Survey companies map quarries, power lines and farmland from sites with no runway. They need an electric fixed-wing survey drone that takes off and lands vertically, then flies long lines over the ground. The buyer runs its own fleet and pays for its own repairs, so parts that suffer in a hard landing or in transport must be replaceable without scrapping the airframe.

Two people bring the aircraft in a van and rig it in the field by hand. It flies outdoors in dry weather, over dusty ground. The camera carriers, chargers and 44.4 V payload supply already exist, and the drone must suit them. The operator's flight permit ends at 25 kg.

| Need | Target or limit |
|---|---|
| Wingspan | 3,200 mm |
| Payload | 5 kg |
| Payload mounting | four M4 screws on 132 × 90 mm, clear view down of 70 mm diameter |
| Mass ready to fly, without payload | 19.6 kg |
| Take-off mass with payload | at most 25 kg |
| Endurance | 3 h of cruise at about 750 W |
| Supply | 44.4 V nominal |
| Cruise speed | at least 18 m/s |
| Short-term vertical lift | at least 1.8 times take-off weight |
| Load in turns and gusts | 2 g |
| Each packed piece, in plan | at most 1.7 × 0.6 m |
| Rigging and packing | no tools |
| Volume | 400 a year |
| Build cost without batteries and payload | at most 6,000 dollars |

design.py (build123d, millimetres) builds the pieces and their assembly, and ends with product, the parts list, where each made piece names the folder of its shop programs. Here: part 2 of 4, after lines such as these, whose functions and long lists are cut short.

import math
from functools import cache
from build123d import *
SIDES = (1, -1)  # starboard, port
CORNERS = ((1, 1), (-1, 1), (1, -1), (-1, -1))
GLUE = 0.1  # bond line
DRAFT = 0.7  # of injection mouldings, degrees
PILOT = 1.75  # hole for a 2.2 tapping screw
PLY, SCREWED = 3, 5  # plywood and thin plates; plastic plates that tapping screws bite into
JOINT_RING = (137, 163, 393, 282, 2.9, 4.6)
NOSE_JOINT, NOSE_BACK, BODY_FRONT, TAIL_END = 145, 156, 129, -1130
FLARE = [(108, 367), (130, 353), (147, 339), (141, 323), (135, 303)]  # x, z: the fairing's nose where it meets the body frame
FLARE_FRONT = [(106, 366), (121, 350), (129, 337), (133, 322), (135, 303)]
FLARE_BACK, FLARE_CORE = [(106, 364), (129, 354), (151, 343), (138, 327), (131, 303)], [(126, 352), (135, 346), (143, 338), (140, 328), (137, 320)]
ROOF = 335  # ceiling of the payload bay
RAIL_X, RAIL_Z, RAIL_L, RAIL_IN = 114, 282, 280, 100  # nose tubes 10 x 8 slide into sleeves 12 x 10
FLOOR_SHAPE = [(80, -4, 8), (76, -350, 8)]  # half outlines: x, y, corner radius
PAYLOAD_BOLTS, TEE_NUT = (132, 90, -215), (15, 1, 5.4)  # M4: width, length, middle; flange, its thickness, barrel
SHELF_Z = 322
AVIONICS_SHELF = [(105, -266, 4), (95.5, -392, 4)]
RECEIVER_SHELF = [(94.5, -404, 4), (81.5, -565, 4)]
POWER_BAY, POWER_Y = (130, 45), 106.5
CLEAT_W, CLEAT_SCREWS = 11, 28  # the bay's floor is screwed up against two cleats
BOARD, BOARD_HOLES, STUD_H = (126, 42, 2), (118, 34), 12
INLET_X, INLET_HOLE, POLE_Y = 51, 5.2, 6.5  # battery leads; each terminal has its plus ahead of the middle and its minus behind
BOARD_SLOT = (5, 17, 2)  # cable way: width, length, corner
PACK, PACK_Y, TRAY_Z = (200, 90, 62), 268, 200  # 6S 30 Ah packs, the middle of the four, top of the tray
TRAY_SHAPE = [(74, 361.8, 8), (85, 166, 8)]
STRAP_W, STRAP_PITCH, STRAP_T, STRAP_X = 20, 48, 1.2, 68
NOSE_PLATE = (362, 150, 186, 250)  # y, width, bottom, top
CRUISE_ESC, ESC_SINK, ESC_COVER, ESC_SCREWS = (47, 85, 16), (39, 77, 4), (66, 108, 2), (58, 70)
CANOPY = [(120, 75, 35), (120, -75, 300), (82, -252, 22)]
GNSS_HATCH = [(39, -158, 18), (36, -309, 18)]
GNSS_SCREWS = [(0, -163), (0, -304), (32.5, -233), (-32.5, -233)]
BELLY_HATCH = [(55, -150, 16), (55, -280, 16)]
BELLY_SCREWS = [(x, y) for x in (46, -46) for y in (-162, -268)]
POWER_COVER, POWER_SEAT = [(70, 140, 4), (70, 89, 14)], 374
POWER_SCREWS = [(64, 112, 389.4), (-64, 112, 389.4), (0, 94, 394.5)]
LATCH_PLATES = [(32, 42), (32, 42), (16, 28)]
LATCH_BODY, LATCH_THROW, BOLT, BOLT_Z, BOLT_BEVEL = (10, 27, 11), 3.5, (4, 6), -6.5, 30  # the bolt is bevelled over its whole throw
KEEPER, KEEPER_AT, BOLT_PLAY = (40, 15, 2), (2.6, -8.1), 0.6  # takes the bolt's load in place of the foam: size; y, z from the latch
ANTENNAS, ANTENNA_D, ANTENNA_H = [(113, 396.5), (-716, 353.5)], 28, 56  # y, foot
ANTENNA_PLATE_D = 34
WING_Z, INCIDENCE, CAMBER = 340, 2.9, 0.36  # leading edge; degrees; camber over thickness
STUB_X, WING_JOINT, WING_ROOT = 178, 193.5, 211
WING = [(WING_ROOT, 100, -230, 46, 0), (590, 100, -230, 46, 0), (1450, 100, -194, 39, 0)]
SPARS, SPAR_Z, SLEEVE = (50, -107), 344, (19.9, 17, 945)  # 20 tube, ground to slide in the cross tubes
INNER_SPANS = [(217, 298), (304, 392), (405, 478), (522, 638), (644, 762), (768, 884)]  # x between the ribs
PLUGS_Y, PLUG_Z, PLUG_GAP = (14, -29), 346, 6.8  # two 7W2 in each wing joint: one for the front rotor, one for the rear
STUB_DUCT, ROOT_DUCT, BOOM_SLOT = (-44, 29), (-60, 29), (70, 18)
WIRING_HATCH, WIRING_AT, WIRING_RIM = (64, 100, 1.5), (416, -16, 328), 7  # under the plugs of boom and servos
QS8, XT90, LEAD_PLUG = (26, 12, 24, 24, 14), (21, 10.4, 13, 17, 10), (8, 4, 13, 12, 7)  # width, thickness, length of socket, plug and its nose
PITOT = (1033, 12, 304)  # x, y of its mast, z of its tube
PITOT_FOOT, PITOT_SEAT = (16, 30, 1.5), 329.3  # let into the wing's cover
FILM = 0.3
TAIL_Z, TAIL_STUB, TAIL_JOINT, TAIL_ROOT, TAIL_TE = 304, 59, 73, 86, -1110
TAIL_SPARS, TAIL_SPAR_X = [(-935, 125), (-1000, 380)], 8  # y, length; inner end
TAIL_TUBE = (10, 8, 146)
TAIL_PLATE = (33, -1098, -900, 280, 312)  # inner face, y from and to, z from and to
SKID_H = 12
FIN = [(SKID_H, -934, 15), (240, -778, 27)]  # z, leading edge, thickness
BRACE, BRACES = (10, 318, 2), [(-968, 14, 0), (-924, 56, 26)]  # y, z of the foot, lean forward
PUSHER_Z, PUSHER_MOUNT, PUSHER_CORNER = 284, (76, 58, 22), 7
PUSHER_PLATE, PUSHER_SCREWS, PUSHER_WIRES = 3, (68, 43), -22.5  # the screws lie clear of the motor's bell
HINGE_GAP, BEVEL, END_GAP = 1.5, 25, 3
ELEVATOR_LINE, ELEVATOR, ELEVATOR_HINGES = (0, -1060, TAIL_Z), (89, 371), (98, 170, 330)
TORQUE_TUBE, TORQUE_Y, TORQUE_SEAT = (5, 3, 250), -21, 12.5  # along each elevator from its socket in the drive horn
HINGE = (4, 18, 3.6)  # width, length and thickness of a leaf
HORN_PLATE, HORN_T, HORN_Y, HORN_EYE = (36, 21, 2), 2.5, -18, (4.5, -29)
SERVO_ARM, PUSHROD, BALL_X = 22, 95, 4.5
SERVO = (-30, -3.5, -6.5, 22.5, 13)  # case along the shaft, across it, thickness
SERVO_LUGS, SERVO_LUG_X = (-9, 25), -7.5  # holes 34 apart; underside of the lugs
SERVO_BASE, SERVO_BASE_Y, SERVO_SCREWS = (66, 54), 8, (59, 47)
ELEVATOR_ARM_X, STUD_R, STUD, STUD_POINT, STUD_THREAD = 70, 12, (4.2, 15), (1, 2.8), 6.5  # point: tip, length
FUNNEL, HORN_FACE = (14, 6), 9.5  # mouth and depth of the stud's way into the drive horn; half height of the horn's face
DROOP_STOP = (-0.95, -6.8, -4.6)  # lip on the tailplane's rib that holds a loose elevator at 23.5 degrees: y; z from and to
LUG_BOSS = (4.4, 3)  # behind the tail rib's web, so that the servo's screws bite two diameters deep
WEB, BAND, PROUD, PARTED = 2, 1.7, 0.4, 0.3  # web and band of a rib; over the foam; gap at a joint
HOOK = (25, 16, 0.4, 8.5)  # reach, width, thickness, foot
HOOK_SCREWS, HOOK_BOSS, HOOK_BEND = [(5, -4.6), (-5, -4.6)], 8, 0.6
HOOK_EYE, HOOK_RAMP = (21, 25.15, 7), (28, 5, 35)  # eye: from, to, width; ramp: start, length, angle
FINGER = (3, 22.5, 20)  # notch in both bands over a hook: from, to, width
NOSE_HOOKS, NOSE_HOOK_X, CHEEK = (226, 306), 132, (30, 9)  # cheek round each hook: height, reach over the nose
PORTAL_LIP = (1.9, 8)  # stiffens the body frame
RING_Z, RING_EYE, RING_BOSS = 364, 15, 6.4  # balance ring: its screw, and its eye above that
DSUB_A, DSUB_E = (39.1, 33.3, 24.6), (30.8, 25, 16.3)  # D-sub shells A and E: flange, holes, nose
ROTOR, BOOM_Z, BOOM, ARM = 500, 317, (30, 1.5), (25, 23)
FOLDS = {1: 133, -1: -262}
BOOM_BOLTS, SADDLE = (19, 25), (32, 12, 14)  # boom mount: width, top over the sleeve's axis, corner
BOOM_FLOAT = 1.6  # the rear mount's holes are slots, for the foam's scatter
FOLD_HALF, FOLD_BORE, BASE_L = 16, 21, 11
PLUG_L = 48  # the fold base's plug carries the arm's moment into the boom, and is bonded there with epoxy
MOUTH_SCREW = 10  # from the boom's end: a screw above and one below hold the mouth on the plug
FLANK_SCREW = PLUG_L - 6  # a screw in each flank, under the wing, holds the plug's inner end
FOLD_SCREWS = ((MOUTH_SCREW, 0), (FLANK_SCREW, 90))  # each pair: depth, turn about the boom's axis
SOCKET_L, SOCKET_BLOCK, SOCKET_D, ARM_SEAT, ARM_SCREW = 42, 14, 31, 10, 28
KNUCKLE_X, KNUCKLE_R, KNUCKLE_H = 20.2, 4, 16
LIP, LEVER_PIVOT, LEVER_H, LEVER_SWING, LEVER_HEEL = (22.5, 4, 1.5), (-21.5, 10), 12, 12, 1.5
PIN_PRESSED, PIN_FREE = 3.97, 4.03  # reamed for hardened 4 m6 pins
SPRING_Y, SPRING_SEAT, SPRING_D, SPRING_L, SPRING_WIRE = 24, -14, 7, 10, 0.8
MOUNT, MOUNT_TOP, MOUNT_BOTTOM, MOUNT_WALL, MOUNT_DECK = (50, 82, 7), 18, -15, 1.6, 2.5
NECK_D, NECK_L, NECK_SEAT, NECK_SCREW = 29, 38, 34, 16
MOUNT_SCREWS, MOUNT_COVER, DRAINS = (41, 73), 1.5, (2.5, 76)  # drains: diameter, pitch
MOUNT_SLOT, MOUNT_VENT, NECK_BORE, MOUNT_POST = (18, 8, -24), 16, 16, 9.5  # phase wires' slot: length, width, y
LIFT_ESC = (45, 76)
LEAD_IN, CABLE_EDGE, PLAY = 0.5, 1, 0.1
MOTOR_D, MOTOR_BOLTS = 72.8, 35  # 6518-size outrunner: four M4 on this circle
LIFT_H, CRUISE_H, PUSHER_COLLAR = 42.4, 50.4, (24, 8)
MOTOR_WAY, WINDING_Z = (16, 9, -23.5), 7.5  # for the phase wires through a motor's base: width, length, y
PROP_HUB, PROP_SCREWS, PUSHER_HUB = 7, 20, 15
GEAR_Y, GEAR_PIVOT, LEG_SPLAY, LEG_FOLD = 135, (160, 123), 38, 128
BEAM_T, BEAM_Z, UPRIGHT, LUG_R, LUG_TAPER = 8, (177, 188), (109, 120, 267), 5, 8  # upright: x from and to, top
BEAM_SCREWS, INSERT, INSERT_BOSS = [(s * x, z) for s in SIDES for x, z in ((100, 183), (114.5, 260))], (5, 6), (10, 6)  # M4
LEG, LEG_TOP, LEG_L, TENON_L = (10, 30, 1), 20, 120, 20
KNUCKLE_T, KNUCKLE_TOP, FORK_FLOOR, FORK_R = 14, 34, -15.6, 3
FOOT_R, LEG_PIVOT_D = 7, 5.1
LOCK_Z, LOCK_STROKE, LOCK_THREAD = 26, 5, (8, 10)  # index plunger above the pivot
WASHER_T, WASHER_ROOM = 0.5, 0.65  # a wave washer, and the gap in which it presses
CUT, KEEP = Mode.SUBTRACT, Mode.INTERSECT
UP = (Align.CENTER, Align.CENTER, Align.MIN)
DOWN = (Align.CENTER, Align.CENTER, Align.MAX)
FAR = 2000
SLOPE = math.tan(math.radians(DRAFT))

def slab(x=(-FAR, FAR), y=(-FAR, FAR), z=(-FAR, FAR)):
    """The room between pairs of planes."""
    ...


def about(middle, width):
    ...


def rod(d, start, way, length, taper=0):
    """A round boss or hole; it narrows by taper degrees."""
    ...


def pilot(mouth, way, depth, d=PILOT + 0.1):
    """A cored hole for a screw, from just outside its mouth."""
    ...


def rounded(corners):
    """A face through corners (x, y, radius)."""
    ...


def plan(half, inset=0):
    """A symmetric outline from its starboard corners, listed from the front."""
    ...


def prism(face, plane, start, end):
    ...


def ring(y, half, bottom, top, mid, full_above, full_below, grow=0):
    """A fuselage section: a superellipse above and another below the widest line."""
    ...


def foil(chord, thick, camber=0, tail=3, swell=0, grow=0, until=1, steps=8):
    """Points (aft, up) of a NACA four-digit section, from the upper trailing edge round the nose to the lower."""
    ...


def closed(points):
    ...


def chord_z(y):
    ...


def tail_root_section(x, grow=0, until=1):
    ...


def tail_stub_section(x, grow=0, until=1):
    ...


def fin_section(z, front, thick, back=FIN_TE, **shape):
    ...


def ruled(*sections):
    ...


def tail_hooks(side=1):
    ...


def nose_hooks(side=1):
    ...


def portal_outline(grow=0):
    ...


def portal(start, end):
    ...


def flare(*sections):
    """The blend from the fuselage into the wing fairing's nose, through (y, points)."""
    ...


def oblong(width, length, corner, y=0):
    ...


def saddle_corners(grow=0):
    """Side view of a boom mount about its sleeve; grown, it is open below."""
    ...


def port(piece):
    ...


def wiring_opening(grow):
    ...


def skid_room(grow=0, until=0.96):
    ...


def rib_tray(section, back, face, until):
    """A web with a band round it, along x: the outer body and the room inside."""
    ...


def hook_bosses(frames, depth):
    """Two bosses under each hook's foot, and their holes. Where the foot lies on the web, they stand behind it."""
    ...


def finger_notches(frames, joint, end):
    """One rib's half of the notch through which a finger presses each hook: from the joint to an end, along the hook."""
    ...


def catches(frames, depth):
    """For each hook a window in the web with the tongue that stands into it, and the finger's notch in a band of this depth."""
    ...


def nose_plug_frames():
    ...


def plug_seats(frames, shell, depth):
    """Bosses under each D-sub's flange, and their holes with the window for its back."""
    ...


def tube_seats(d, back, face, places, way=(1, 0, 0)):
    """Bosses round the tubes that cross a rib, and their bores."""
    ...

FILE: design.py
@cache
def make_tail_stub_rib_right():
    outer, inner = rib_tray(tail_stub_section, TAIL_STUB, TAIL_JOINT, 0.985)
    tubes = tube_seats(TAIL_TUBE[0], TAIL_STUB, TAIL_JOINT, [(0, y, TAIL_Z) for y, _ in TAIL_SPARS])
    lugs = [(TAIL_STUB + 1, ELEVATOR_LINE[1] + y, TAIL_Z) for y in SERVO_LUGS]
    with BuildPart() as rib:
        add(outer)
        add(inner, mode=CUT)
        add([*tubes[0], *(rod(4.8, p, (1, 0, 0), ELEVATOR_ARM_X + SERVO_LUG_X - p[0]) for p in lugs)])
        add([rod(LUG_BOSS[0], p, (-1, 0, 0), 1 + LUG_BOSS[1], DRAFT) for p in lugs])
        add([*tubes[1], *catches(tail_hooks(), TAIL_JOINT - TAIL_STUB), *(pilot(Vector(p) + (3, 0, 0), (-1, 0, 0), 6) for p in lugs),
             slab((0, 66), (ELEVATOR_LINE[1] + SERVO[2] - 0.15, ELEVATOR_LINE[1] + SERVO[3] + 0.15), about(TAIL_Z, SERVO[4] + 0.3))], mode=CUT)
    return rib.part


def make_tail_stub_rib_left():
    return port(make_tail_stub_rib_right())


@cache
def make_tailplane_rib_right():
    face, end = TAIL_JOINT + PARTED, ELEVATOR_LINE[1] + HINGE_GAP
    outer, inner = rib_tray(tail_root_section, TAIL_ROOT, face, 0.8)
    tubes = tube_seats(TAIL_TUBE[1], TAIL_ROOT, face, [(0, y, TAIL_Z) for y, _ in TAIL_SPARS])
    hooks = hook_bosses(tail_hooks(), TAIL_ROOT - TAIL_STUB - HOOK[0])
    behind = lambda y, lean: prism(rounded([(TAIL_ROOT + 1, y, 0), (face - 1, y + lean, 0), (face - 1, -FAR, 0), (TAIL_ROOT + 1, -FAR, 0)]), Plane.XY, 250, 350)
    with BuildPart() as rib:
        add(outer)
        add([inner.cut(behind(end + 2, -0.2)), behind(end, 0.2)], mode=CUT)
        add([*tubes[0], *hooks[0]])
        with BuildSketch(Plane.YZ.offset(TAIL_ROOT).shift_origin((TAIL_ROOT, *ELEVATOR_LINE[1:]))):
            y, low, high = DROOP_STOP
            Polygon((y, low), (HINGE_GAP + 1, low), (HINGE_GAP + 1, high), (y, high), align=None)
        extrude(amount=face + 1 - TAIL_ROOT, taper=DRAFT)
        add([*tubes[1], *hooks[1], *finger_notches(tail_hooks(), TAIL_STUB + HOOK[0] - face, FINGER[0])], mode=CUT)
    return rib.part


def make_tailplane_rib_left():
    return port(make_tailplane_rib_right())


def drive_horn_depth():
    return ELEVATOR[0] - TAIL_JOINT - 1


def make_drive_horn():
    """Root cap of an elevator, in its hinge frame. A funnel leads the servo's stud into it; it turns the elevator by the torque tube."""
    depth, back, bore = drive_horn_depth(), TAIL_TE - ELEVATOR_LINE[1], STUD[0] + 0.3
    whole = lambda points: rounded(points + [(y, -z, r) for y, z, r in points[::-1]])

    def section(x, high, grow):
        bevel = -HINGE_GAP - (high - 1.5) * math.tan(math.radians(BEVEL))
        half = [(-HINGE_GAP + grow - 0.2, 1.5, 0), (bevel + grow - 0.2, high, 0), (-STUD_R - FUNNEL[0] / 2, high - 1.5 * (not grow), 0), (back - grow, 1.9 + grow, 0)]
        return (Plane.YZ.offset(x) * whole(half)).outer_wire()

    funnel = lambda wall: Solid.make_cone(FUNNEL[0] / 2 + wall, bore / 2 + wall, FUNNEL[1], Plane((-depth, -STUD_R, 0), z_dir=(1, 0, 0)))
    with BuildPart() as room:
        extrude(Plane.YZ * whole([(-3, 1.3, 0.5), (-5.1, 5.7, 0.5), (-19, 4.4, 0), (-43, 1.2, 0.5)]), depth - WEB, dir=(-1, 0, 0), taper=DRAFT)
        bosses = [(bore + 3.2, -STUD_R), (4, (TORQUE_Y - STUD_R) / 2), (9.4, TORQUE_Y)]  # round the stud, between the two, round the tube
        add([funnel(1.6), *(rod(d, (-depth, y, 0), (1, 0, 0), depth + 1, DRAFT) for d, y in bosses)], mode=CUT)
        extrude(Plane.YZ.offset(-depth) * whole([(1 - STUD_R, 9, 0), (-1 - STUD_R, 9, 0)]), depth + 1, dir=(1, 0, 0), taper=DRAFT, mode=CUT)
    with BuildPart() as horn:
        add(ruled(section(0, 7.2, 0), section(-depth, HORN_FACE, 0.2)))
        add([room.part, funnel(0), rod(bore, (FUNNEL[1] - depth, -STUD_R, 0), (1, 0, 0), depth - FUNNEL[1] - WEB, DRAFT),
             rod(TORQUE_TUBE[0] + 0.36, (0, TORQUE_Y, 0), (-1, 0, 0), TORQUE_SEAT, DRAFT)], mode=CUT)
    return horn.part


def frame_tray(back, face):
    way, lean = math.copysign(1, face - back), abs(face - back) * SLOPE
    outer = ruled(ring(back, *JOINT_RING, grow=PROUD + lean), ring(face, *JOINT_RING, grow=PROUD))
    inner = ruled(ring(back + way * WEB, *JOINT_RING, grow=PROUD + lean - WEB), ring(face + way * 0.1, *JOINT_RING, grow=PROUD + 2 * lean - WEB))
    return outer, inner


def frame_windows(back):
    """Lightening windows in a frame's arch."""
    return [prism(rounded([(s * 26, 344, 4), (s * 96, 344, 4), (s * 76, 372, 6), (s * 26, 380, 4)]), Plane.XZ, -back - WEB - 1, -back + WEB + 1) for s in SIDES]


def make_body_frame():
    outer, inner = frame_tray(BODY_FRONT, NOSE_JOINT)
    tubes = tube_seats(12, BODY_FRONT, NOSE_JOINT, [(s * RAIL_X, 0, RAIL_Z) for s in SIDES], (0, 1, 0))
    plug = plug_seats(nose_plug_frames()[:1], DSUB_E, NOSE_JOINT - PLUG_GAP / 2 - BODY_FRONT)
    both = lambda solid: [solid, solid.mirror(Plane.YZ)]
    round_portal = lambda *rows: ruled(*((Plane.XZ.offset(-y) * portal_outline(grow)).outer_wire() for y, grow in rows))
    web, (lip, high) = BODY_FRONT + WEB, PORTAL_LIP
    with BuildPart() as frame:
        add(outer)
        add(both(flare((BODY_FRONT, FLARE), (NOSE_JOINT - 1, FLARE_FRONT))))
        add([inner, *both(flare((BODY_FRONT - 0.1, FLARE_CORE), (BODY_FRONT + 9, [(0.2 * x + 106, 0.2 * z + 270) for x, z in FLARE_CORE])))], mode=CUT)
        add([round_portal((web - 1, lip + 0.2), (web + high, lip)), *tubes[0], *plug[0]])
        add([rod(INSERT_BOSS[0], (x, web - 1, z), (0, -1, 0), INSERT_BOSS[1] + 1, DRAFT) for x, z in BEAM_SCREWS])
        add([round_portal((BODY_FRONT - 1, 0), (web + high + 1, 0.15)), *frame_windows(BODY_FRONT)], mode=CUT)
        add([*tubes[1], *plug[1], *catches(nose_hooks(1) + nose_hooks(-1), NOSE_JOINT - BODY_FRONT),
             *(rod(INSERT[0] - 0.05, (x, web + 1, z), (0, -1, 0), INSERT[1] + 1.6) for x, z in BEAM_SCREWS),
             *(ruled(*(Wire.make_polygon([(s * x, y, z) for x, z in ((98 - d, 160), (98 - d, 186 + d), (150, 186 + d), (150, 160))])
                       for y, d in ((web, 0), (NOSE_JOINT + 1, 0.5)))) for s in SIDES)], mode=CUT)
    return frame.part


def make_nose_frame():
    face = NOSE_JOINT + PARTED
    outer, inner = frame_tray(NOSE_BACK, face)
    tubes = tube_seats(10, NOSE_BACK, face, [(s * RAIL_X, 0, RAIL_Z) for s in SIDES], (0, 1, 0))
    plug = plug_seats(nose_plug_frames()[1:], DSUB_E, NOSE_BACK - NOSE_JOINT - PLUG_GAP / 2)
    frames, tip = nose_hooks(1) + nose_hooks(-1), NOSE_BACK + CHEEK[1]
    hooks = hook_bosses(frames, NOSE_BACK - BODY_FRONT - HOOK[0])
    # Cheeks round the hooks hold the nose's sides
    shell = lambda *grows: ruled(*(ring(y, *JOINT_RING, grow=grow) for y, grow in zip((face, NOSE_BACK, tip), grows)))
    side_view = [(face, CHEEK[0] / 2 - 0.3, 0), (NOSE_BACK, CHEEK[0] / 2, 0), (tip - 0.5, CHEEK[0] / 2 - 5, 3)]
    with BuildPart() as cheeks:
        add(shell(2.4, 2.7, 1.7))
        add(shell(-0.5, -0.35, -0.2), mode=CUT)
        add([Pos(0, 0, z) * prism(rounded(side_view + [(y, -v, r) for y, v, r in side_view[::-1]]), Plane.YZ, -200, 200) for z in NOSE_HOOKS], mode=KEEP)
    with BuildPart() as frame:
        add(outer)
        add([inner, portal(face, NOSE_BACK + 1), *frame_windows(NOSE_BACK)], mode=CUT)
        add([*tubes[0], *plug[0], *hooks[0], cheeks.part])
        add([*tubes[1], *plug[1], *hooks[1], *finger_notches(frames, BODY_FRONT + HOOK[0] - face, FINGER[0])], mode=CUT)
    return frame.part


def make_power_cover():
    """The white cover of the distribution bay, with the front antenna's seat."""
    shell = lambda grow: ruled(ring(80, *JOINT_RING, grow=grow), ring(150, *JOINT_RING, grow=grow))
    seat = POWER_SEAT + SCREWED
    with BuildPart() as cover:
        add(shell(2.8))
        add(prism(plan(POWER_COVER), Plane.XY, 370, 420), mode=KEEP)
        with Locations((0, *ANTENNAS[0])):
            Cone(ANTENNA_D / 2 + 2, ANTENNA_D / 2 + 1, 4, align=DOWN)
        add(shell(0.8), mode=CUT)
        for x, y, top in POWER_SCREWS:
            add(rod(5.6, (x, y, top + 0.6), (0, 0, -1), top + 0.6 - seat, DRAFT))
            add([pilot((x, y, seat), (0, 0, 1), 17, 2.75), rod(4.4, (x, y, top), (0, 0, 1), 10, -1)], mode=CUT)
        with Locations((0, *ANTENNAS[0])):
            Cylinder(3.2, 12, mode=CUT)
    return cover.part


def make_pusher_mount():
    """A ring that is bonded into the tail. Origin on the seat of the motor's plate, z aft."""
    width, height, depth = PUSHER_MOUNT[:2] + (PUSHER_MOUNT[2] - PUSHER_PLATE,)
    with BuildPart() as mount:
        with BuildSketch():
            RectangleRounded(width, height, PUSHER_CORNER)
        extrude(amount=-depth, taper=DRAFT)
        with BuildSketch(Plane.XY.offset(-depth)):
            RectangleRounded(width - 4.6, height - 4.6, PUSHER_CORNER - 2.3)
        extrude(amount=depth - 2.5, taper=DRAFT, mode=CUT)
        add([rod(6.4, (x, y, -1), (0, 0, -1), 8, DRAFT) for x, y in grid(*PUSHER_SCREWS)])
        add([pilot((x, y, -9), (0, 0, 1), 10, 2.6) for x, y in grid(*PUSHER_SCREWS)], mode=CUT)
        add(prism(plan(oblong(56, 50, 8)), Plane.XY, -4, 1), mode=CUT)
    return mount.part


def make_tail_skid():
    with BuildPart() as skid:
        add(ruled(fin_section(0, *FIN[0][1:], grow=-0.1), fin_section(SKID_H, *FIN[0][1:], grow=0.3)))
        add(skid_room(), mode=CUT)
    return skid.part


def make_horn():
    """Origin on its seat; the blade points down through the surface."""
    width, length, thick = HORN_PLATE
    with BuildPart() as horn:
        with BuildSketch(Plane.YZ):
            Rectangle(length, thick, align=(Align.CENTER, Align.MIN))
        extrude(amount=width / 2, both=True, taper=0.55)
        with BuildSketch(Plane.YZ):
            y, z = HORN_EYE
            Polygon((-8, 0.5), (-8, -14), (y - 3, z - 1.8), (8, z), (8, 0.5), align=None)
            with Locations(HORN_EYE):
                Circle(3.5)
                Circle(1.1, mode=CUT)
        extrude(amount=HORN_T / 2, both=True)
    return horn.part


def make_servo_base():
    """Origin on the servo's shaft in the plane of its arm; it opens toward -z."""
    half, (width, length) = SERVO[4] / 2 + 0.05, SERVO_BASE
    with BuildPart() as base:
        with BuildSketch(Plane((0, SERVO_BASE_Y, half + 1.25))):
            RectangleRounded(width, length, 4)
        extrude(amount=-2 * half - 1.25, taper=DRAFT)
        with BuildSketch(Plane((0, SERVO_BASE_Y, -half))):
            RectangleRounded(width - 2.6, length - 2.6, 2.7)
        extrude(amount=2 * half, taper=DRAFT, mode=CUT)
        # Cradle: ribs on both sides of the case, before and behind its lugs
        with BuildSketch(Plane.XY.offset(half)):
            with Locations(*((x, y) for x in (SERVO_LUG_X - 0.8, SERVO_LUG_X + 2.8, SERVO[0] + 6) for y in (SERVO[2] - 3.1, SERVO[3] + 3.1))):
                Rectangle(1.4, 6)
        extrude(amount=-10, taper=DRAFT)
        with BuildSketch(Plane((0, SERVO_BASE_Y, half))), GridLocations(*SERVO_SCREWS, 2, 2):
            Circle(3)
        extrude(amount=-2 * half, taper=DRAFT)
        add([pilot((x, y, -half), (0, 0, 1), 2 * half) for x, y in grid(*SERVO_SCREWS, SERVO_BASE_Y)], mode=CUT)
        with Locations((0, SERVO_BASE_Y + length / 2, -half)):
            Wedge(36, 2 * half - 1, 6, 1.5, 0, 34.5, 6, rotation=(90, 0, 0), align=(Align.CENTER, Align.MIN, Align.CENTER), mode=CUT)
    return base.part


def make_foot():
    """Origin at the end of the leg's tube, whose bore it plugs."""
    thick, width, wall = LEG
    reach = leg_reach() - LEG_TOP - LEG_L
    with BuildPart() as foot:
        with BuildSketch(Plane.XZ):
            with Locations((0, -reach)):
                Circle(FOOT_R)
            Rectangle(2 * FOOT_R, reach, align=(Align.CENTER, Align.MAX))
        extrude(amount=width / 2, both=True)
        Box(thick - 2 * wall - GLUE, width - 2 * wall - GLUE, 12, align=UP)
    return foot.part


# ---------------------------------------------------------------- cut from sheet


def windows(*boxes):
    return [rounded([(x0, y0, 4), (x1, y0, 4), (x1, y1, 4), (x0, y1, 4)]) for x0, x1, y0, y1 in boxes]


def plate(outline, cutouts=(), holes=(), thick=PLY):
    with BuildPart() as piece:
        with BuildSketch():
            add(outline)
            for cutout in cutouts:
                add(cutout, mode=CUT)
            for d, places in holes:
                with Locations(*places):
                    Circle(d / 2, mode=CUT)
        extrude(amount=thick)
    return piece.part


def grid(width, length, y=0):
    return [(sx * width / 2, y + sy * length / 2) for sx, sy in CORNERS]


def make_payload_floor():
    return plate(plan(FLOOR_SHAPE), [plan(BELLY_HATCH, 18), *windows((-58, -8, -125, -28), (8, 58, -125, -28), (-48, 48, -335, -298))],
                 [(PILOT, BELLY_SCREWS), (TEE_NUT[2] - 0.05, grid(*PAYLOAD_BOLTS))])


def make_cabin_rim():
    return plate(plan(CANOPY, 0.2), [plan(CANOPY, 12)])


def make_avionics_shelf():
    return plate(plan(AVIONICS_SHELF), windows((-80, 80, -285, -274), (-74, 74, -385, -375)))


def make_receiver_shelf():
    return plate(plan(RECEIVER_SHELF), windows((34, 68, -550, -418), (-68, -34, -550, -418), (-22, 22, -491, -479)))


def cleat_screws():
    return grid(POWER_BAY[0] + CLEAT_W, CLEAT_SCREWS)


def make_power_floor():
    return plate(plan(oblong(POWER_BAY[0] + 2 * CLEAT_W - 0.6, POWER_BAY[1] - 0.8, 3)), windows((-55.5, 55.5, -13, 16.5)), [(3.4, grid(*BOARD_HOLES)), (2.6, cleat_screws())])


def make_power_cleat():
    return plate(plan(oblong(CLEAT_W, POWER_BAY[1] - 0.4, 1)), holes=[(PILOT, [(0, y) for y in about(0, CLEAT_SCREWS)])], thick=SCREWED)


def make_tail_plate():
    _, rear, fore, low, high = TAIL_PLATE
    return plate(rounded([(rear, low, 3), (fore, low, 3), (fore, high, 3), (rear, high, 3)]),
                 windows((ELEVATOR_LINE[1] - 6, ELEVATOR_LINE[1] + 24, TAIL_Z - 14, TAIL_Z + 4)),
                 [(TAIL_TUBE[0] + 0.2, [(y, TAIL_Z) for y, _ in TAIL_SPARS])])


def make_nose_plate():
    _, width, low, high = NOSE_PLATE
    return plate(plan([(width / 2, high, 10), (width / 2, low, 4)]), windows((-58, -8, TRAY_Z + 10, high - 12), (8, 58, TRAY_Z + 10, high - 12)))


def make_battery_tray():
    notches = [plan(oblong(40, STRAP_W + 1, 1, PACK_Y + k * STRAP_PITCH)).moved(Pos(s * (STRAP_X + 20), 0)) for k in (-1, 0, 1) for s in SIDES]
    return plate(plan(TRAY_SHAPE), notches + windows(*((x, x + 48, y, y + 66) for x in (-56, 8) for y in (PACK_Y - 80, PACK_Y + 12))))


def make_gnss_plate():
    return plate(plan(GNSS_HATCH, 0.2), [plan(GNSS_HATCH, 10)], [(PILOT, GNSS_SCREWS)], SCREWED)


def make_belly_plate():
    return plate(plan(BELLY_HATCH, 0.2), [plan(BELLY_HATCH, 18)], [(PILOT, BELLY_SCREWS)])


def make_power_plate():
    (x, _, _), back = POWER_COVER
    return plate(plan([(x, BODY_FRONT - 0.2, 2), back]), windows((-57, 57, 100, BODY_FRONT - 5)), [(PILOT, [p[:2] for p in POWER_SCREWS])], SCREWED)


def make_joiner_stop():
    return plate(Face(Wire.make_circle((SLEEVE[1] - GLUE) / 2)))


def make_antenna_plate():
    return plate(Face(Wire.make_circle(ANTENNA_PLATE_D / 2)), holes=[(6.4, [(0, 0)])])


def make_controller_cover():
    return plate(plan(oblong(*ESC_COVER[:2], 10), 0.2), [plan(oblong(ESC_SINK[0] + 0.6, ESC_SINK[1] + 0.6, 1))], [(2.5, grid(*ESC_SCREWS))], ESC_COVER[2])


def make_controller_frame():
    return plate(plan(oblong(*ESC_COVER[:2], 10)), [plan(oblong(CRUISE_ESC[0] + 3, CRUISE_ESC[1] + 6, 3))], [(PILOT, grid(*ESC_SCREWS))], SCREWED)


def make_latch_keeper():
    """Its slot is open below: it is set down on the shot bolt of the shut hatch, and bonded there."""
    with BuildSketch() as slot:
        with Locations((0, BOLT_Z + (BOLT[1] + BOLT_PLAY) / 2 - KEEPER_AT[1])):
            Rectangle(BOLT[0] + BOLT_PLAY, 20, align=(Align.CENTER, Align.MAX))
    return plate(plan(oblong(*KEEPER[:2], 1)), [slot.face()], thick=KEEPER[2])


def make_pusher_plate():
    bolts = grid(*[MOTOR_BOLTS / math.sqrt(2)] * 2)
    return plate(plan(oblong(*PUSHER_MOUNT[:2], PUSHER_CORNER), 0.3), [plan(oblong(16, 7, 3, PUSHER_WIRES)), *windows((19, 31, -13, 13), (-31, -19, -13, 13))],
                 [(4.5, bolts), (16, [(0, 0)]), (3.3, grid(*PUSHER_SCREWS))], PUSHER_PLATE)


def make_servo_cover():
    return plate(plan(oblong(*SERVO_BASE, 4, SERVO_BASE_Y), 0.2), [plan([(2.2, 16, 1), (2.2, -12, 1)])], [(2.5, grid(*SERVO_SCREWS, SERVO_BASE_Y))], 1.5)


def wiring_screws():
    return grid(*(size - WIRING_RIM for size in WIRING_HATCH[:2]))


def make_wiring_frame():
    outline = oblong(*WIRING_HATCH[:2], 4)
    return plate(plan(outline), [plan(outline, WIRING_RIM)], [(PILOT, wiring_screws())], SCREWED)


def make_wiring_cover():
    return plate(plan(oblong(*WIRING_HATCH[:2], 4), 0.2), holes=[(2.5, wiring_screws())], thick=WIRING_HATCH[2])


def make_fin_brace():
    return plate(plan([(BRACE[0] / 2, BRACE[1], 2), (BRACE[0] / 2, 0, 2)]), thick=BRACE[2])


def make_mount_cover():
    return plate(plan(oblong(*MOUNT)), holes=[(2.9, grid(*MOUNT_SCREWS)), (DRAINS[0], [(0, y) for y in about(0, DRAINS[1])])], thick=MOUNT_COVER)


def make_balance_ring():
    with BuildSketch() as outline:
        with Locations((0, RING_EYE / 2)):
            SlotCenterToCenter(RING_EYE, 8, rotation=90)
        with Locations((0, RING_EYE)):
            Circle(5)
    return plate(outline.face(), holes=[(3.1, [(0, 0)]), (5, [(0, RING_EYE)])], thick=1)


def make_latch_hook():
    """Origin on its foot's seat, x along the arm; its outer face lies at z = 0, and the ramp at its end leads it under the tongue."""
    (_, width, t, foot), (knee, run, angle) = HOOK, HOOK_RAMP
    turn, inner, outer = math.radians(angle), HOOK_BEND, HOOK_BEND + t
    on = lambda r, a, run=0: (knee + r * math.sin(a) + run * math.cos(a), r * math.cos(a) - run * math.sin(a) - outer)
    with BuildPart() as hook:
        with BuildSketch(Plane.XZ):
            with BuildLine():
                Polyline((t, -outer), (t, -foot), (0, -foot), (0, -outer))
                RadiusArc((0, -outer), (outer, 0), outer)
                Line((outer, 0), on(outer, 0))
                ThreePointArc(on(outer, 0), on(outer, turn / 2), on(outer, turn))
                Polyline(on(outer, turn), on(outer, turn, run), on(inner, turn, run), on(inner, turn))
                ThreePointArc(on(inner, turn), on(inner, turn / 2), on(inner, 0))
                Line(on(inner, 0), (outer, -t))
                RadiusArc((outer, -t), (t, -outer), -inner)
            make_face()
        extrude(amount=width / 2, both=True)
        ramp = Plane((on(outer, turn)[0], 0, on(outer, turn)[1])).rotated((0, angle, 0))
        for s in SIDES:
            add(prism(rounded([(0.5, s * width / 2, 0), (run, s * HOOK_EYE[2] / 2, 0), (run + 1, s * width, 0)]), ramp, -1, 1), mode=CUT)
        add(slab(HOOK_EYE[:2], about(0, HOOK_EYE[2]), (-1, 1)), mode=CUT)
        with Locations(Plane.YZ), Locations(*HOOK_SCREWS):
            Cylinder(1.2, 3, mode=CUT)
    return hook.part


def on_leg(out, up):
    """A point (x, z) of the starboard leg when it is down: so far outboard of its pivot, and up its length."""
    a = math.radians(LEG_SPLAY)
    return GEAR_PIVOT[0] + out * math.cos(a) - up * math.sin(a), GEAR_PIVOT[1] + out * math.sin(a) + up * math.cos(a)

def make_gear_beam():
    """Lies flat: x across the aircraft, y up. The knuckle stops on a lug's outer flank when down, and on its inner flank when folded."""
    (low, high), (inner, outer, top) = BEAM_Z, UPRIGHT
    x, z = on_leg(LUG_R, -LUG_R / math.tan(math.radians(LUG_TAPER / 2)))  # where the flanks meet
    half = [(x - (low - z) * math.tan(math.radians(LEG_SPLAY + LUG_TAPER)), low, 15), (x, z, LUG_R),
            (outer, z + (x - outer) / math.tan(math.radians(LEG_SPLAY)), 10), (outer, top, 5), (inner, top, 5), (inner, high, 20)]
    pins = [(s * x, z) for x, z in (GEAR_PIVOT, on_leg(0, LOCK_Z)) for s in SIDES]
    return plate(rounded(half + [(-x, z, r) for x, z, r in half[::-1]]), holes=[(LEG_PIVOT_D, pins), (4.5, BEAM_SCREWS)], thick=BEAM_T)


def make_power_board():
    holes = [(3.2, grid(*BOARD_HOLES)), (INLET_HOLE, grid(2 * INLET_X, 2 * POLE_Y))]
    return plate(plan(oblong(*BOARD[:2], 2)), [plan(oblong(*BOARD_SLOT))], holes, BOARD[2])


# ---------------------------------------------------------------- machined
# Fold pieces: origin on the boom's axis in the face of the joint, y toward the motor, x toward the knuckle.


def lead_in(d, mouth, into, size=LEAD_IN):
    """The chamfer at a bore's mouth."""
    return Solid.make_cone(d / 2 + size, d / 2 - 0.1, size + 0.1, Plane(mouth, z_dir=into))


def cross_hole(d, x, y, chamfered=True):
    """A hole along z through a fold piece."""
    return [rod(d, (x, y, -20), (0, 0, 1), 40)] + [lead_in(d, (x, y, FOLD_HALF), (0, 0, -1), 0.3)] * chamfered


def make_fold_base():
    half, (lip_x, lip_y, ramp), plug = FOLD_HALF, LIP, BOOM[0] - 2 * BOOM[1] - GLUE
    with BuildPart() as base:
        with BuildSketch():
            Polygon((-half, -BASE_L), (KNUCKLE_X + KNUCKLE_R, -BASE_L), (KNUCKLE_X + KNUCKLE_R, 0), (-lip_x + ramp, 0), (-lip_x, -ramp),
                    (-lip_x, -lip_y), (-half, -lip_y), align=None)
            with Locations((KNUCKLE_X, 0)):
                Circle(KNUCKLE_R)
        extrude(amount=half, both=True)
        with BuildSketch(Plane.XZ.offset(BASE_L)):
            RectangleRounded(plug, plug, 3)
        extrude(amount=PLUG_L)
        chamfer(base.edges().group_by(Axis.Y)[0], LEAD_IN)
        # Fork for the socket's tongue; its floor stops the arm at 90 degrees
        add(slab((0, 30), (-KNUCKLE_R - PLAY, 10), about(0, KNUCKLE_H + PLAY)), mode=CUT)
        add([rod(FOLD_BORE, (0, 0, 0), (0, -1, 0), BASE_L + PLUG_L), lead_in(FOLD_BORE, (0, 0, 0), (0, -1, 0), CABLE_EDGE),
             *cross_hole(PIN_PRESSED, KNUCKLE_X, 0), *cross_hole(3, 0, -BASE_L - MOUTH_SCREW, False),
             rod(3, (-half, -BASE_L - FLANK_SCREW, 0), (1, 0, 0), 2 * half)], mode=CUT)
    return base.part


def make_arm_socket():
    half, (pivot_x, pivot_y), outer = FOLD_HALF, LEVER_PIVOT, KNUCKLE_X + KNUCKLE_R
    with BuildPart() as socket:
        with BuildSketch():
            Polygon((-half, 0), (half, 0), (half, SOCKET_BLOCK), (pivot_x, SOCKET_BLOCK), (pivot_x, pivot_y - KNUCKLE_R), (-half, pivot_y - KNUCKLE_R), align=None)
            with Locations(LEVER_PIVOT):
                Circle(KNUCKLE_R)
        extrude(amount=half, both=True)
        with BuildSketch():
            add(rounded([(half, 0, 0), (outer, 0, 0), (outer, SOCKET_BLOCK, KNUCKLE_R), (half, SOCKET_BLOCK, 0)]))
            with Locations((KNUCKLE_X, 0)):
                Circle(KNUCKLE_R)
        extrude(amount=KNUCKLE_H / 2, both=True)
        add(rod(SOCKET_D, (0, SOCKET_BLOCK, 0), (0, 1, 0), SOCKET_L - SOCKET_BLOCK))
        add([rod(ARM[0] + GLUE, (0, ARM_SEAT, 0), (0, 1, 0), SOCKET_L), rod(FOLD_BORE, (0, -1, 0), (0, 1, 0), 20),
             lead_in(ARM[0] + GLUE, (0, SOCKET_L, 0), (0, -1, 0)), lead_in(FOLD_BORE, (0, 0, 0), (0, 1, 0), CABLE_EDGE)], mode=CUT)
        add(slab((-30, -half), (0, 20), about(0, LEVER_H + 2 * PLAY)), mode=CUT)
        add([rod(SPRING_D + 1, (SPRING_SEAT, SPRING_Y, 0), (-1, 0, 0), 5), *cross_hole(PIN_FREE, KNUCKLE_X, 0, False),
             *cross_hole(PIN_PRESSED, *LEVER_PIVOT), *cross_hole(3, 0, ARM_SCREW, False)], mode=CUT)
    return socket.part


def lever_corners():
    """Hook, throat, heel, boss and tail, anticlockwise."""
    shank, catch, heel, back = -LIP[0] - PLAY, -LIP[1] - PLAY / 2, -FOLD_HALF - PLAY / 2, SPRING_SEAT - SPRING_L
    return [(shank - 4, -9, 1.5), (shank - 1.7, -9, 0), (shank + 2.1, -5.2, 0), (shank + 2.1, catch, 0), (shank, catch, 0),
            (shank, LEVER_HEEL, 0), (heel, LEVER_HEEL, 0), (heel, 4.5, 2), (-17.5, 13, 3), (back + 2, 17, 3.5),
            (back + 2, 29, 20), (back + 0.5, 40, 1), (back - 2, 40, 1), (back - 2, 18, 20), (shank - 4, 10, 20)]


def make_fold_lever():
    """Its hook takes the base's lip in line with the pivot; a spring under its tail keeps it shut, or its heel on the socket."""
    with BuildPart() as lever:
        with BuildSketch():
            add(rounded(lever_corners()))
            with Locations(LEVER_PIVOT):
                Circle(PIN_FREE / 2, mode=CUT)
        extrude(amount=LEVER_H / 2, both=True)
        add(rod(SPRING_D + 1, (SPRING_SEAT - SPRING_L, SPRING_Y, 0), (1, 0, 0), 5), mode=CUT)
    return lever.part


def make_latch_spring():
    with BuildPart() as spring:
        Cylinder(SPRING_D / 2, SPRING_L, align=UP)
        Cylinder(SPRING_D / 2 - SPRING_WIRE, SPRING_L, align=UP, mode=CUT)
    return spring.part


def controller_corners(inset=0):
    x, y = MOUNT[0] / 2 - MOUNT_WALL - inset, MOUNT[1] / 2 - MOUNT_WALL - inset
    half = [(x - MOUNT_POST, -y, 6.5), (x, MOUNT_POST - y, 6.5), (x, y - MOUNT_POST, 6.5), (x - MOUNT_POST, y, 6.5)]
    return half + [(-u, v, r) for u, v, r in half[::-1]]


def make_motor_mount():
    """A box for the lift controller. Origin where the motor's axis meets the arm's; the neck points to -y."""
    end = MOUNT[1] / 2
    with BuildPart() as mount:
        with BuildSketch(Plane.XY.offset(MOUNT_BOTTOM)):
            RectangleRounded(*MOUNT)
        extrude(amount=MOUNT_TOP - MOUNT_BOTTOM)
        add(rod(NECK_D, (0, -end + 1, 0), (0, -1, 0), NECK_L + 1))
        add([prism(rounded(controller_corners()), Plane.XY, MOUNT_BOTTOM - 1, MOUNT_TOP - MOUNT_DECK),
             rod(ARM[0] + GLUE, (0, -end - NECK_L, 0), (0, 1, 0), NECK_SEAT), rod(NECK_BORE, (0, -end - 10, 0), (0, 1, 0), 14),
             lead_in(ARM[0] + GLUE, (0, -end - NECK_L, 0), (0, 1, 0))], mode=CUT)
        with Locations((0, 0, MOUNT_TOP)):
            with PolarLocations(MOTOR_BOLTS / 2, 4, 45):
                Hole(2.25, MOUNT_DECK + 1)
            Hole(MOUNT_VENT / 2, MOUNT_DECK + 1)
        with BuildSketch(Plane((0, MOUNT_SLOT[2], MOUNT_TOP))):
            SlotOverall(*MOUNT_SLOT[:2])
        extrude(amount=-MOUNT_DECK - 1, mode=CUT)
        with Locations((0, 0, MOUNT_BOTTOM)), GridLocations(*MOUNT_SCREWS, 2, 2):
            Cylinder(1.25, 6.5, align=UP, mode=CUT)
            Cylinder(1.025, 9, align=UP, mode=CUT)
        add(rod(3, (0, -end - NECK_L + NECK_SCREW, 0), (0, 0, -1), 20), mode=CUT)
    return mount.part


def make_boom_mount():
    """Origin on the sleeve's axis."""
    with BuildPart() as mount:
        extrude(Plane.YZ * rounded(saddle_corners()), BOOM[0] / 2, both=True)
        with Locations(Plane.YZ):
            Cylinder((SLEEVE[0] + GLUE) / 2, BOOM[0], mode=CUT)
        add([lead_in(SLEEVE[0] + GLUE, (s * BOOM[0] / 2, 0, 0), (-s, 0, 0)) for s in SIDES], mode=CUT)
        with GridLocations(*BOOM_BOLTS, 2, 2):
            Cylinder(1.5, 40, mode=CUT)
    return mount.part


def leg_reach():
    return (GEAR_PIVOT[1] - FOOT_R) / math.cos(math.radians(LEG_SPLAY))


def knuckle_corners():
    """Seen from outboard: y, z."""
    return [(LEG[1] / 2, -LEG_TOP, 0), (LEG[1] / 2, KNUCKLE_TOP, 4), (-LEG[1] / 2, KNUCKLE_TOP, 4), (-LEG[1] / 2, -LEG_TOP, 0)]


def fork_corners():
    half, end = BEAM_T / 2 + WASHER_ROOM, KNUCKLE_TOP + 8
    return [(half, FORK_FLOOR, FORK_R), (half, end, FORK_R), (-half, end, FORK_R), (-half, FORK_FLOOR, FORK_R)]


def make_leg_knuckle():
    """Origin on the pivot, which runs along y; the leg points down. The fork is open inboard, and its back (+x) takes the landing."""
    thick, width, wall = LEG
    with BuildPart() as knuckle:
        extrude(Plane.YZ * rounded(knuckle_corners()), KNUCKLE_T / 2, both=True)
        add(prism(rounded(fork_corners()), Plane.YZ, -KNUCKLE_T, LUG_R + PLAY / 2), mode=CUT)
        with BuildSketch(Plane.XY.offset(-LEG_TOP)):
            RectangleRounded(thick - 2 * wall - GLUE, width - 2 * wall - GLUE, 1)
        extrude(amount=-TENON_L)
        chamfer(knuckle.edges().group_by(Axis.Z)[0], LEAD_IN)
        # Both cheeks are tapped for the plunger, so that one knuckle serves either side
        add([rod(d, (0, -width, z), (0, 1, 0), 2 * width) for d, z in ((LEG_PIVOT_D, 0), (LOCK_THREAD[0], LOCK_Z))], mode=CUT)
        add(rod(3, (-thick, 0, -LEG_TOP - TENON_L / 2), (1, 0, 0), 2 * thick), mode=CUT)
    return knuckle.part


def make_drive_stud():
    (d, length), (tip, point) = STUD, STUD_POINT
    with BuildPart() as stud:
        with BuildSketch(Plane.XZ):
            Polygon((1, 0), (d / 2, 0), (d / 2, length - point), (tip / 2, length), (0, length), (0, STUD_THREAD + 2), (0.8, STUD_THREAD + 1.7),
                    (0.8, STUD_THREAD), (1, STUD_THREAD), align=None)
        revolve(axis=Axis.Z)
    return stud.part


def make_propeller_plate():
    return plate(Face(Wire.make_circle(15)), holes=[(4.2, [(0, 0)]), (3.4, [(x, 0) for x in about(0, PROP_SCREWS)])], thick=2)


# ---------------------------------------------------------------- bought


def screw(d, length, head, high, dome=0):
    with BuildPart() as piece:
        Cylinder(head / 2, high, align=UP)
        if dome:
            chamfer(piece.edges().sort_by(Axis.Z)[-1], dome)
        Cylinder(d / 2, length, align=DOWN)
        with BuildSketch(Plane.XY.offset(high)):
            RegularPolygon(0.33 * d, 6, major_radius=False)
        extrude(amount=-high / 2, mode=CUT)
    return piece.part


def cap_screw(d, length):
    return screw(d, length, {2: 3.8, 3: 5.5, 4: 7, 5: 8.5}[d], d)


def button_screw(d, length):
    return screw(d, length, {2.5: 4.7, 3: 5.7, 4: 7.6}[d], 0.55 * d, 0.35 * d)


def tapping_screw(length):
    return screw(2.2, length, 4.2, 1.8, 0.7)


def nut(d, flats, high):
    with BuildPart() as piece:
        with BuildSketch():
            RegularPolygon(flats / 2, 6, major_radius=False)
            Circle(d / 2, mode=CUT)
        extrude(amount=high)
    return piece.part


def tube(outer, bore, length, holes=(), nose=0, mouth=0):
    """One that slides into another has a chamfered nose at each end, and one that takes another a chamfered mouth."""
    with BuildPart() as piece:
        Cylinder(outer / 2, length, align=UP)
        if nose:
            chamfer(piece.edges().filter_by(GeomType.CIRCLE), nose)
        Cylinder(bore / 2, length, align=UP, mode=CUT)
        if mouth:
            add([lead_in(bore, (0, 0, 0), (0, 0, 1), mouth), lead_in(bore, (0, 0, length), (0, 0, -1), mouth)], mode=CUT)
        for z, reach in holes:
            add(rod(3.2, (0, -outer, z), (0, 1, 0), outer + reach), mode=CUT)
    return piece.part


def make_pin():
    with BuildPart() as pin:
        Cylinder(2, 30, align=UP)
        chamfer(pin.edges().filter_by(GeomType.CIRCLE), 0.3)
    return pin.part


def flanged(flange, thick, outer, bore, length):
    """A tee nut or a grommet: the flange lies below z = 0."""
    with BuildPart() as piece:
        Cylinder(flange / 2, thick, align=DOWN)
        Cylinder(outer / 2, length, align=UP)
        Cylinder(bore / 2, 4 * length, mode=CUT)
    return piece.part


def make_boom():
    size, wall = BOOM
    start, end = FOLDS[-1] + BASE_L, FOLDS[1] - BASE_L
    with BuildPart() as boom:
        with BuildSketch(Plane.XZ.offset(-start)):
            RectangleRounded(size, size, 1)
            RectangleRounded(size - 2 * wall, size - 2 * wall, 0.8, mode=CUT)
        extrude(amount=start - end)
        # The screws clamp the top wall alone, and go in through larger holes below
        for d, depth in ((3.4, 20), (6, -20)):
            with BuildSketch():
                with Locations(*grid(*BOOM_BOLTS, SPARS[0])):
                    Circle(d / 2)
                with Locations(*grid(*BOOM_BOLTS, SPARS[1])):
                    SlotCenterToCenter(BOOM_FLOAT, d, rotation=90)
            extrude(amount=depth, mode=CUT)
        for depth, turn in FOLD_SCREWS:
            with Locations((0, start + depth), (0, end - depth)):
                Cylinder(1.6, 40, rotation=(0, turn, 0), mode=CUT)
        with BuildSketch(), Locations((0, sum(PLUGS_Y) / 2)):
            RectangleRounded(*BOOM_SLOT[::-1], 4)  # wire way
        extrude(amount=20, mode=CUT)
    return boom.part


def make_arm(end):
    length = ROTOR - abs(FOLDS[end]) - ARM_SEAT - (MOUNT[1] / 2 + NECK_L - NECK_SEAT)
    return tube(*ARM, length, [(ARM_SCREW - ARM_SEAT, ARM[0]), (length - NECK_SEAT + NECK_SCREW, 0)])


def make_leg():
    thick, width, wall = LEG
    with BuildPart() as leg:
        with BuildSketch():
            RectangleRounded(thick, width, 1.5)
            Rectangle(thick - 2 * wall, width - 2 * wall, mode=CUT)
        extrude(amount=-LEG_L)
        add(rod(3.2, (0, 0, -TENON_L / 2), (1, 0, 0), thick), mode=CUT)
    return leg.part


def make_insert():
    with BuildPart() as insert:
        Cylinder(INSERT[0] / 2, INSERT[1], align=DOWN)
        Hole(2)
    return insert.part


def make_plunger_body():
    """Origin on its shoulder; the thread points to -z."""
    d, length = LOCK_THREAD
    with BuildPart() as body:
        Cylinder(d / 2, length, align=DOWN)
        with BuildSketch():
            RegularPolygon(5, 6, major_radius=False)
        extrude(amount=10)
        Cylinder(2.52, 40, mode=CUT)
        Cylinder(3.3, LOCK_STROKE + 1.54, align=UP, mode=CUT)
    return body.part


def make_plunger_pin():
    """Pin, collar and knob; the unit's own spring holds it out, and is not drawn."""
    tip = -LOCK_THREAD[1] - LOCK_STROKE
    with BuildPart() as pin:
        with BuildSketch(Plane.XZ):
            Polygon((0, tip), (2, tip), (2.49, tip + 0.5), (2.49, 0.02), (3.2, 0.02), (3.2, 1.52), (2.49, 1.52), (2.49, 10.1), (5, 10.1),
                    (5, 15), (9, 18), (9, 21), (7, 23), (0, 23), align=None)
        revolve(axis=Axis.Z)
    return pin.part


def make_film():
    span = (WING_ROOT + 1, ROTOR - BOOM[0] / 2 - 1)

    def sleeve(grow, ends):
        points = foil(WING[0][1] - WING[0][2], WING[0][3], CAMBER * WING[0][3], grow=grow)
        back = lambda k: -grow * (k in (0, len(points) - 1))
        return ruled(*(closed([(x, WING[0][1] - u + back(k), chord_z(WING[0][1] - u) + h) for k, (u, h) in enumerate(points)]) for x in ends))

    with BuildPart() as film:
        add(sleeve(FILM + 0.05, span))
        add([sleeve(0.05, (span[0] - 1, span[1] + 1)), wiring_opening(1)], mode=CUT)
    return film.part


# An outrunner, from its seat at z = 0: base, wound stator, two 688 bearings, and the bell with magnets and shaft.


def bearing_heights(high):
    return 1.5, high - 16


def make_motor_base(high):
    with BuildPart() as base:
        Cylinder(31, 4, align=UP)
        with PolarLocations(24, 3, 0, 270):
            Cylinder(4.5, 10, mode=CUT)
        add(prism(plan(oblong(*MOTOR_WAY[:2], 3, MOTOR_WAY[2])), Plane.XY, -1, 5), mode=CUT)
        Cylinder(11, high - 11, align=UP)
        with PolarLocations(MOTOR_BOLTS / 2, 4, 45):
            Cylinder(4, 6.5, align=UP)
            Cylinder(2, 6.5, align=UP, mode=CUT)
        Cylinder(6.5, high, align=UP, mode=CUT)
        Cylinder(8, 6.5, align=UP, mode=CUT)
        with Locations((0, 0, bearing_heights(high)[1])):
            Cylinder(8, 6, align=UP, mode=CUT)
    return base.part


def make_motor_stator(high):
    stack = high - 24.4
    with BuildPart() as stator:
        with BuildSketch(Plane.XY.offset(10)):
            Circle(21.5)
            with PolarLocations(26.3, 24):
                Rectangle(10.6, 2.6)
            with PolarLocations(31.7, 24):
                Rectangle(1.4, 6.6)
            Circle(11, mode=CUT)
        extrude(amount=stack)
        with Locations((0, 0, 10 + stack / 2)), PolarLocations(26.3, 24):
            Box(8.4, 5.4, stack + 5)
    return stator.part


def make_motor_bearing():
    with BuildPart() as bearing:
        Cylinder(8, 5, align=UP)
        for z in (0, 5):
            add(rod(13.6, (0, 0, z - 0.3), (0, 0, 1), 0.6).cut(rod(10.6, (0, 0, z - 1), (0, 0, 1), 2)), mode=CUT)
        Cylinder(4.02, 5, align=UP, mode=CUT)
    return bearing.part


def make_motor_bell(high, shaft):
    r, top = MOTOR_D / 2, bearing_heights(high)[1] + 5.05
    with BuildPart() as bell:
        with BuildSketch(Plane.XZ):
            Polygon((0, 0.4), (5, 0.4), (5, 1.45), (4, 1.45), (4, top), (5, top), (5, high - 8.5), (r - 1.5, high - 8.5), (r - 1.5, 5), (r, 5),
                    (r, high - 7.5), (r - 2, high - 5.5), (17, high - 4.5), (15, high), (shaft[0] / 2, high), (shaft[0] / 2, high + shaft[1]),
                    (0, high + shaft[1]), align=None)
        revolve(axis=Axis.Z)
        with Locations((0, 0, 10)), PolarLocations(r - 2.4, 28):
            Box(2.2, 6, high - 24.4, align=UP)
        if shaft[0] < 5:
            with Locations(*((x, 0, high) for x in about(0, PROP_SCREWS))):
                Cylinder(1.5, 7, align=DOWN, mode=CUT)
        else:
            add(rod(PUSHER_COLLAR[0], (0, 0, high), (0, 0, 1), PUSHER_COLLAR[1]))
    return bell.part


def make_propeller(rows, pitch, steepest, hub, bore, hand=1):
    """Thrust along +z when it turns anticlockwise (hand 1) or clockwise (-1)."""
    def section(r, width, thick, sweep):
        a = min(math.atan(pitch / (2 * math.pi * r)), math.radians(steepest) * min((r - rows[0][0]) / 40, 1))
        chord = width / math.cos(a)
        points = [(chord / 2 - u, h) for u, h in foil(chord, thick * 0.85, 0.03 * chord * (r > 30), tail=0.5, steps=5)]
        return closed([(r, hand * (sweep + u * math.cos(a) - h * math.sin(a)), hub / 2 + u * math.sin(a) + h * math.cos(a)) for u, h in points])

    blade = Solid.make_loft([section(*row) for row in rows])
    with BuildPart() as propeller:
        Cylinder(16.5, hub, align=UP)
        add([blade, blade.rotate(Axis.Z, 180)])
        Cylinder(bore / 2 + 0.02, 60, mode=CUT)
        if bore < 5:
            with GridLocations(PROP_SCREWS, 0, 2, 1):
                Cylinder(1.6, 60, mode=CUT)
    return propeller.part


def make_spinner_nut():
    with BuildPart() as spinner:
        with BuildSketch(Plane.XZ):
            Polygon((4, 0), (12, 0), (12, 2.5), (7.5, 4), (7.5, 12), (6, 19), (2, 26), (0, 26), (0, 14), (4, 14), align=None)
        revolve(axis=Axis.Z)
        add(rod(3, (-10, 0, 17), (1, 0, 0), 20), mode=CUT)
    return spinner.part


def make_lift_controller():
    """Origin as the mount's: heat plate, transistors, board, capacitors, terminals."""
    with BuildPart() as esc:
        add(prism(rounded(controller_corners(0.8)), Plane.XY, MOUNT_BOTTOM, MOUNT_BOTTOM + 2))
        with Locations((0, 0, MOUNT_BOTTOM + 2)), GridLocations(6.5, 8, 6, 4):
            Box(5, 6, 1.5, align=UP)
        add(prism(rounded(controller_corners(0.8)), Plane.XY, MOUNT_BOTTOM + 3.5, MOUNT_BOTTOM + 5.5))
        add(slab(*(about(0, size) for size in LIFT_ESC)), mode=KEEP)
        add([rod(12.5, (x, 5, MOUNT_BOTTOM + 11.5), (0, 1, 0), 25) for x in (-7, 7)])
        add([slab((-8, 8), (-36, -31), (MOUNT_BOTTOM + 5, 6)), slab((-8, 8), (-27, -21), (MOUNT_BOTTOM + 5, -5))])
    return esc.part


def make_cruise_controller():
    with BuildPart() as esc:
        Box(*CRUISE_ESC, align=UP)
        fillet(esc.edges().filter_by(Axis.Z), 3)
        with GridLocations((ESC_SINK[0] - 2) / 7, 0, 8, 1):
            Box(2, *ESC_SINK[1:], align=DOWN)
    return esc.part


def case(width, length, high, corner=3):
    with BuildPart() as unit:
        with BuildSketch():
            RectangleRounded(width, length, corner)
        extrude(amount=high)
        chamfer(unit.edges().group_by(Axis.Z)[-1], 0.8)
    return unit.part


def make_servo_case():
    """Origin on the shaft, in the plane of the arm."""
    bottom, top, back, front, thick = SERVO
    with BuildPart() as servo:
        add([slab((bottom, top), (back, front), about(0, thick)),
             slab((SERVO_LUG_X, SERVO_LUG_X + 2), about(sum(SERVO_LUGS) / 2, 38.4), about(0, thick - 2))])
        add([rod(2.3, (SERVO_LUG_X - 1, y, 0), (1, 0, 0), 4) for y in SERVO_LUGS], mode=CUT)
        add([rod(5.06, (top + 1, 0, 0), (-1, 0, 0), 4), rod(10.06, (top - 2, 0, 0), (-1, 0, 0), 3.06)], mode=CUT)
    return servo.part


def make_servo_shaft():
    with BuildPart() as shaft:
        add([rod(5, (SERVO[1] - 3, 0, 0), (1, 0, 0), 6.25), rod(10, (SERVO[1] - 2.03, 0, 0), (-1, 0, 0), 3)])
        add(rod(2, (1, 0, 0), (-1, 0, 0), 6.5), mode=CUT)
    return shaft.part


def make_servo_arm(radius, hole):
    """Points to -z; its splined hub reaches back over the shaft."""
    with BuildPart() as arm:
        with BuildSketch(Plane.YZ):
            Polygon((-3.5, 0), (-2.6, -radius), (2.6, -radius), (3.5, 0), align=None)
            with Locations((0, -radius)):
                Circle(2.6)
                Circle(hole / 2, mode=CUT)
        extrude(amount=HORN_T / 2, both=True)
        add(rod(8.4, (HORN_T / 2, 0, 0), (-1, 0, 0), 4.4))
        add([rod(5, (-0.25, 0, 0), (-1, 0, 0), 5), rod(2.2, (-5, 0, 0), (1, 0, 0), 10)], mode=CUT)
    return arm.part


def make_link_ball():
    with BuildPart() as ball:
        Sphere(2.4, rotation=(0, 90, 0))
        add(rod(3.4, (HORN_T / 2 - BALL_X, 0, 0), (1, 0, 0), BALL_X - HORN_T / 2 + 2.25))
        add([slab((2.25, 9)), rod(2.1, (-9, 0, 0), (1, 0, 0), 18)], mode=CUT)
    return ball.part


def make_pushrod():
    """Origin in the eye at the servo; the other eye lies along -y."""
    with BuildPart() as link:
        add(rod(2, (0, -5, 0), (0, -1, 0), PUSHROD - 10))
        for y, way in ((0, -1), (-PUSHROD, 1)):
            add([rod(7.4, (-1.4, y, 0), (1, 0, 0), 2.8), slab((-1.4, 1.4), (y, y + way * 8), (-2, 2)), rod(4.4, (0, y + way * 7, 0), (0, way, 0), 12)])
            with Locations((0, y)):
                Sphere(2.43, rotation=(0, 90, 0), mode=CUT)
    return link.part


def make_hinge_leaf(way):
    """The fork with its pin points forward (1), the tongue aft (-1)."""
    width, length, thick = HINGE
    with BuildPart() as leaf:
        add(slab(about(0, width), (way * 2.4, way * length), about(0, thick)))
        for x, w in ((-width / 2, 1.2), (width / 2 - 1.2, 1.2)) if way > 0 else ((-0.75, 1.5),):
            add([rod(3.4, (x, 0, 0), (1, 0, 0), w), slab((x, x + w), (0, way * 3), about(0, 2.2))])
        add(rod(1.2 if way > 0 else 1.26, (-width / 2, 0, 0), (1, 0, 0), width), mode=Mode.ADD if way > 0 else CUT)
    return leaf.part


def make_latch_case(k):
    (width, length), (wide, long, deep) = LATCH_PLATES[k], LATCH_BODY
    with BuildPart() as latch:
        add([slab(about(0, width), (-length, 0), (-1.4, 0)), slab(about(0, wide), (-long, 0), (-deep, 0))])
        add([slab(about(0, BOLT[0] + 0.1), (1.5 - long, 1), about(BOLT_Z, BOLT[1] + 0.1)), slab(about(0, 3.1), (-13 - LATCH_THROW, -8), (BOLT_Z, 1))], mode=CUT)
    return latch.part


def make_latch_bolt():
    (low, high), back = about(BOLT_Z, BOLT[1]), 2 + LATCH_THROW - LATCH_BODY[1]
    heel = LATCH_THROW - (BOLT[1] - 0.4) * math.tan(math.radians(BOLT_BEVEL))
    with BuildPart() as bolt:
        with BuildSketch(Plane.YZ):
            Polygon((back, low), (heel, low), (LATCH_THROW, high - 0.4), (LATCH_THROW, high), (back, high), align=None)
        extrude(amount=BOLT[0] / 2, both=True)
        add(slab(about(0, 3), (-13, -8), (BOLT_Z, 2)))
    return bolt.part


def make_dsub(shell, contacts, male):
    """Origin on the face of its flange."""
    flange, holes, nose = shell
    with BuildPart() as plug:
        Box(flange, 12.5, 0.8, align=DOWN)
        Box(nose + 2, 10.4, 11, align=DOWN)
        with BuildSketch():
            RectangleRounded(nose + 1 * male, 7.9 + 1 * male, 2.5)
            if male:
                RectangleRounded(nose + 0.2, 8.1, 2.1, mode=CUT)
            for x, y, d in contacts:
                with Locations((x, y)):
                    Circle(d / 2 + 0.03 * (not male), mode=Mode.ADD if male else CUT)
        extrude(amount=6)
        with GridLocations(holes, 0, 2, 1):
            Cylinder(1.5, 4, mode=CUT)
    return plug.part


def make_connector(size, male):
    """Half of a keyed pair. Origin where the two meet; the plug lies toward +z, and its nose is 0.04 tight in the socket."""
    width, thick, socket, plug, nose = size
    x, y, key = width / 2 - thick / 8 + 0.02 * male, 3 * thick / 8 + 0.02 * male, thick / 4
    with BuildPart() as half:
        add(prism(plan(oblong(width, thick, thick / 6)), Plane.XY, 0, plug if male else -socket))
        with BuildSketch():
            Polygon((-x, -y), (x - key, -y), (x, key - y), (x, y - key), (x - key, y), (-x, y), align=None)
        extrude(amount=-nose, mode=Mode.ADD if male else CUT)
    return half.part


def make_antenna():
    with BuildPart() as antenna:
        Cylinder(ANTENNA_D / 2, ANTENNA_H, align=UP)
        fillet(antenna.edges().sort_by(Axis.Z)[-1], 7)
        Cylinder(3, 9, align=DOWN)
    return antenna.part


def make_pitot():
    """Origin on the tube's axis under the mast."""
    with BuildPart() as pitot:
        with BuildSketch(Plane.XZ.offset(6)):
            Circle(3)
        extrude(amount=-59)
        chamfer(pitot.edges().sort_by(Axis.Y)[-1], 1.6)
        add(rod(4, (0, 0, 0), (0, 0, 1), 30))
        with Locations((0, 0, PITOT_SEAT - PITOT[2])):
            Box(*PITOT_FOOT, align=DOWN)
        add(rod(1.5, (0, 54, 0), (0, -1, 0), 30), mode=CUT)
    return pitot.part


def make_strap():
    def loop(grow):
        x, notch, top, low = PACK[0] / 2 + grow, STRAP_X + grow, TRAY_Z + 2 * PACK[2] + grow, TRAY_Z - PLY - grow
        half = [(x, top, grow), (x, TRAY_Z - grow, grow), (notch, TRAY_Z - grow, 0), (notch, low, grow)]
        return rounded(half + [(-u, v, r) for u, v, r in half[::-1]])

    with BuildPart() as strap:
        add(prism(loop(STRAP_T), Plane.XZ, *about(0, STRAP_W)))
        add(prism(loop(0), Plane.XZ, *about(0, STRAP_W + 2)), mode=CUT)
    return strap.part


# ---------------------------------------------------------------- places

FLIP, TO_X, TO_Y = Rot(180, 0, 0), Rot(0, 90, 0), Rot(-90, 0, 0)  # z turned down, to +x, to +y
HERE = Location()
BOARD_Z = ROOF + STUD_H
SHELF_TOP = SHELF_Z + PLY
FLIGHT_CONTROLLER, REGULATOR, POWER_MODULE, RADIO = (0, -330), (52, -345), (38, -301), (-52, -330)  # on the avionics shelf
RECEIVERS = (-448, -522)
FUSE, FUSE_X, FUSE_Y = (46, 14, 10), 25, about(PACK_Y, 148)  # on top of each stack of packs
MAIN_PLUG_X, MAIN_PLUG_Y, MAIN_PLUG_Z = (-68, 68), PACK_Y - 9, TRAY_Z + 2 * PACK[2] + STRAP_T + QS8[1] / 2  # on the middle strap, right under the battery hatch
WIRING_X = INNER_SPANS[2][0]  # the wing's sockets are bonded under the rib that ends here
MOTOR_Z = BOOM_Z + MOUNT_TOP
LIFT_SHAFT, CRUISE_SHAFT = (4, PROP_HUB + 2), (8, PUSHER_COLLAR[1] + PUSHER_HUB + 12)
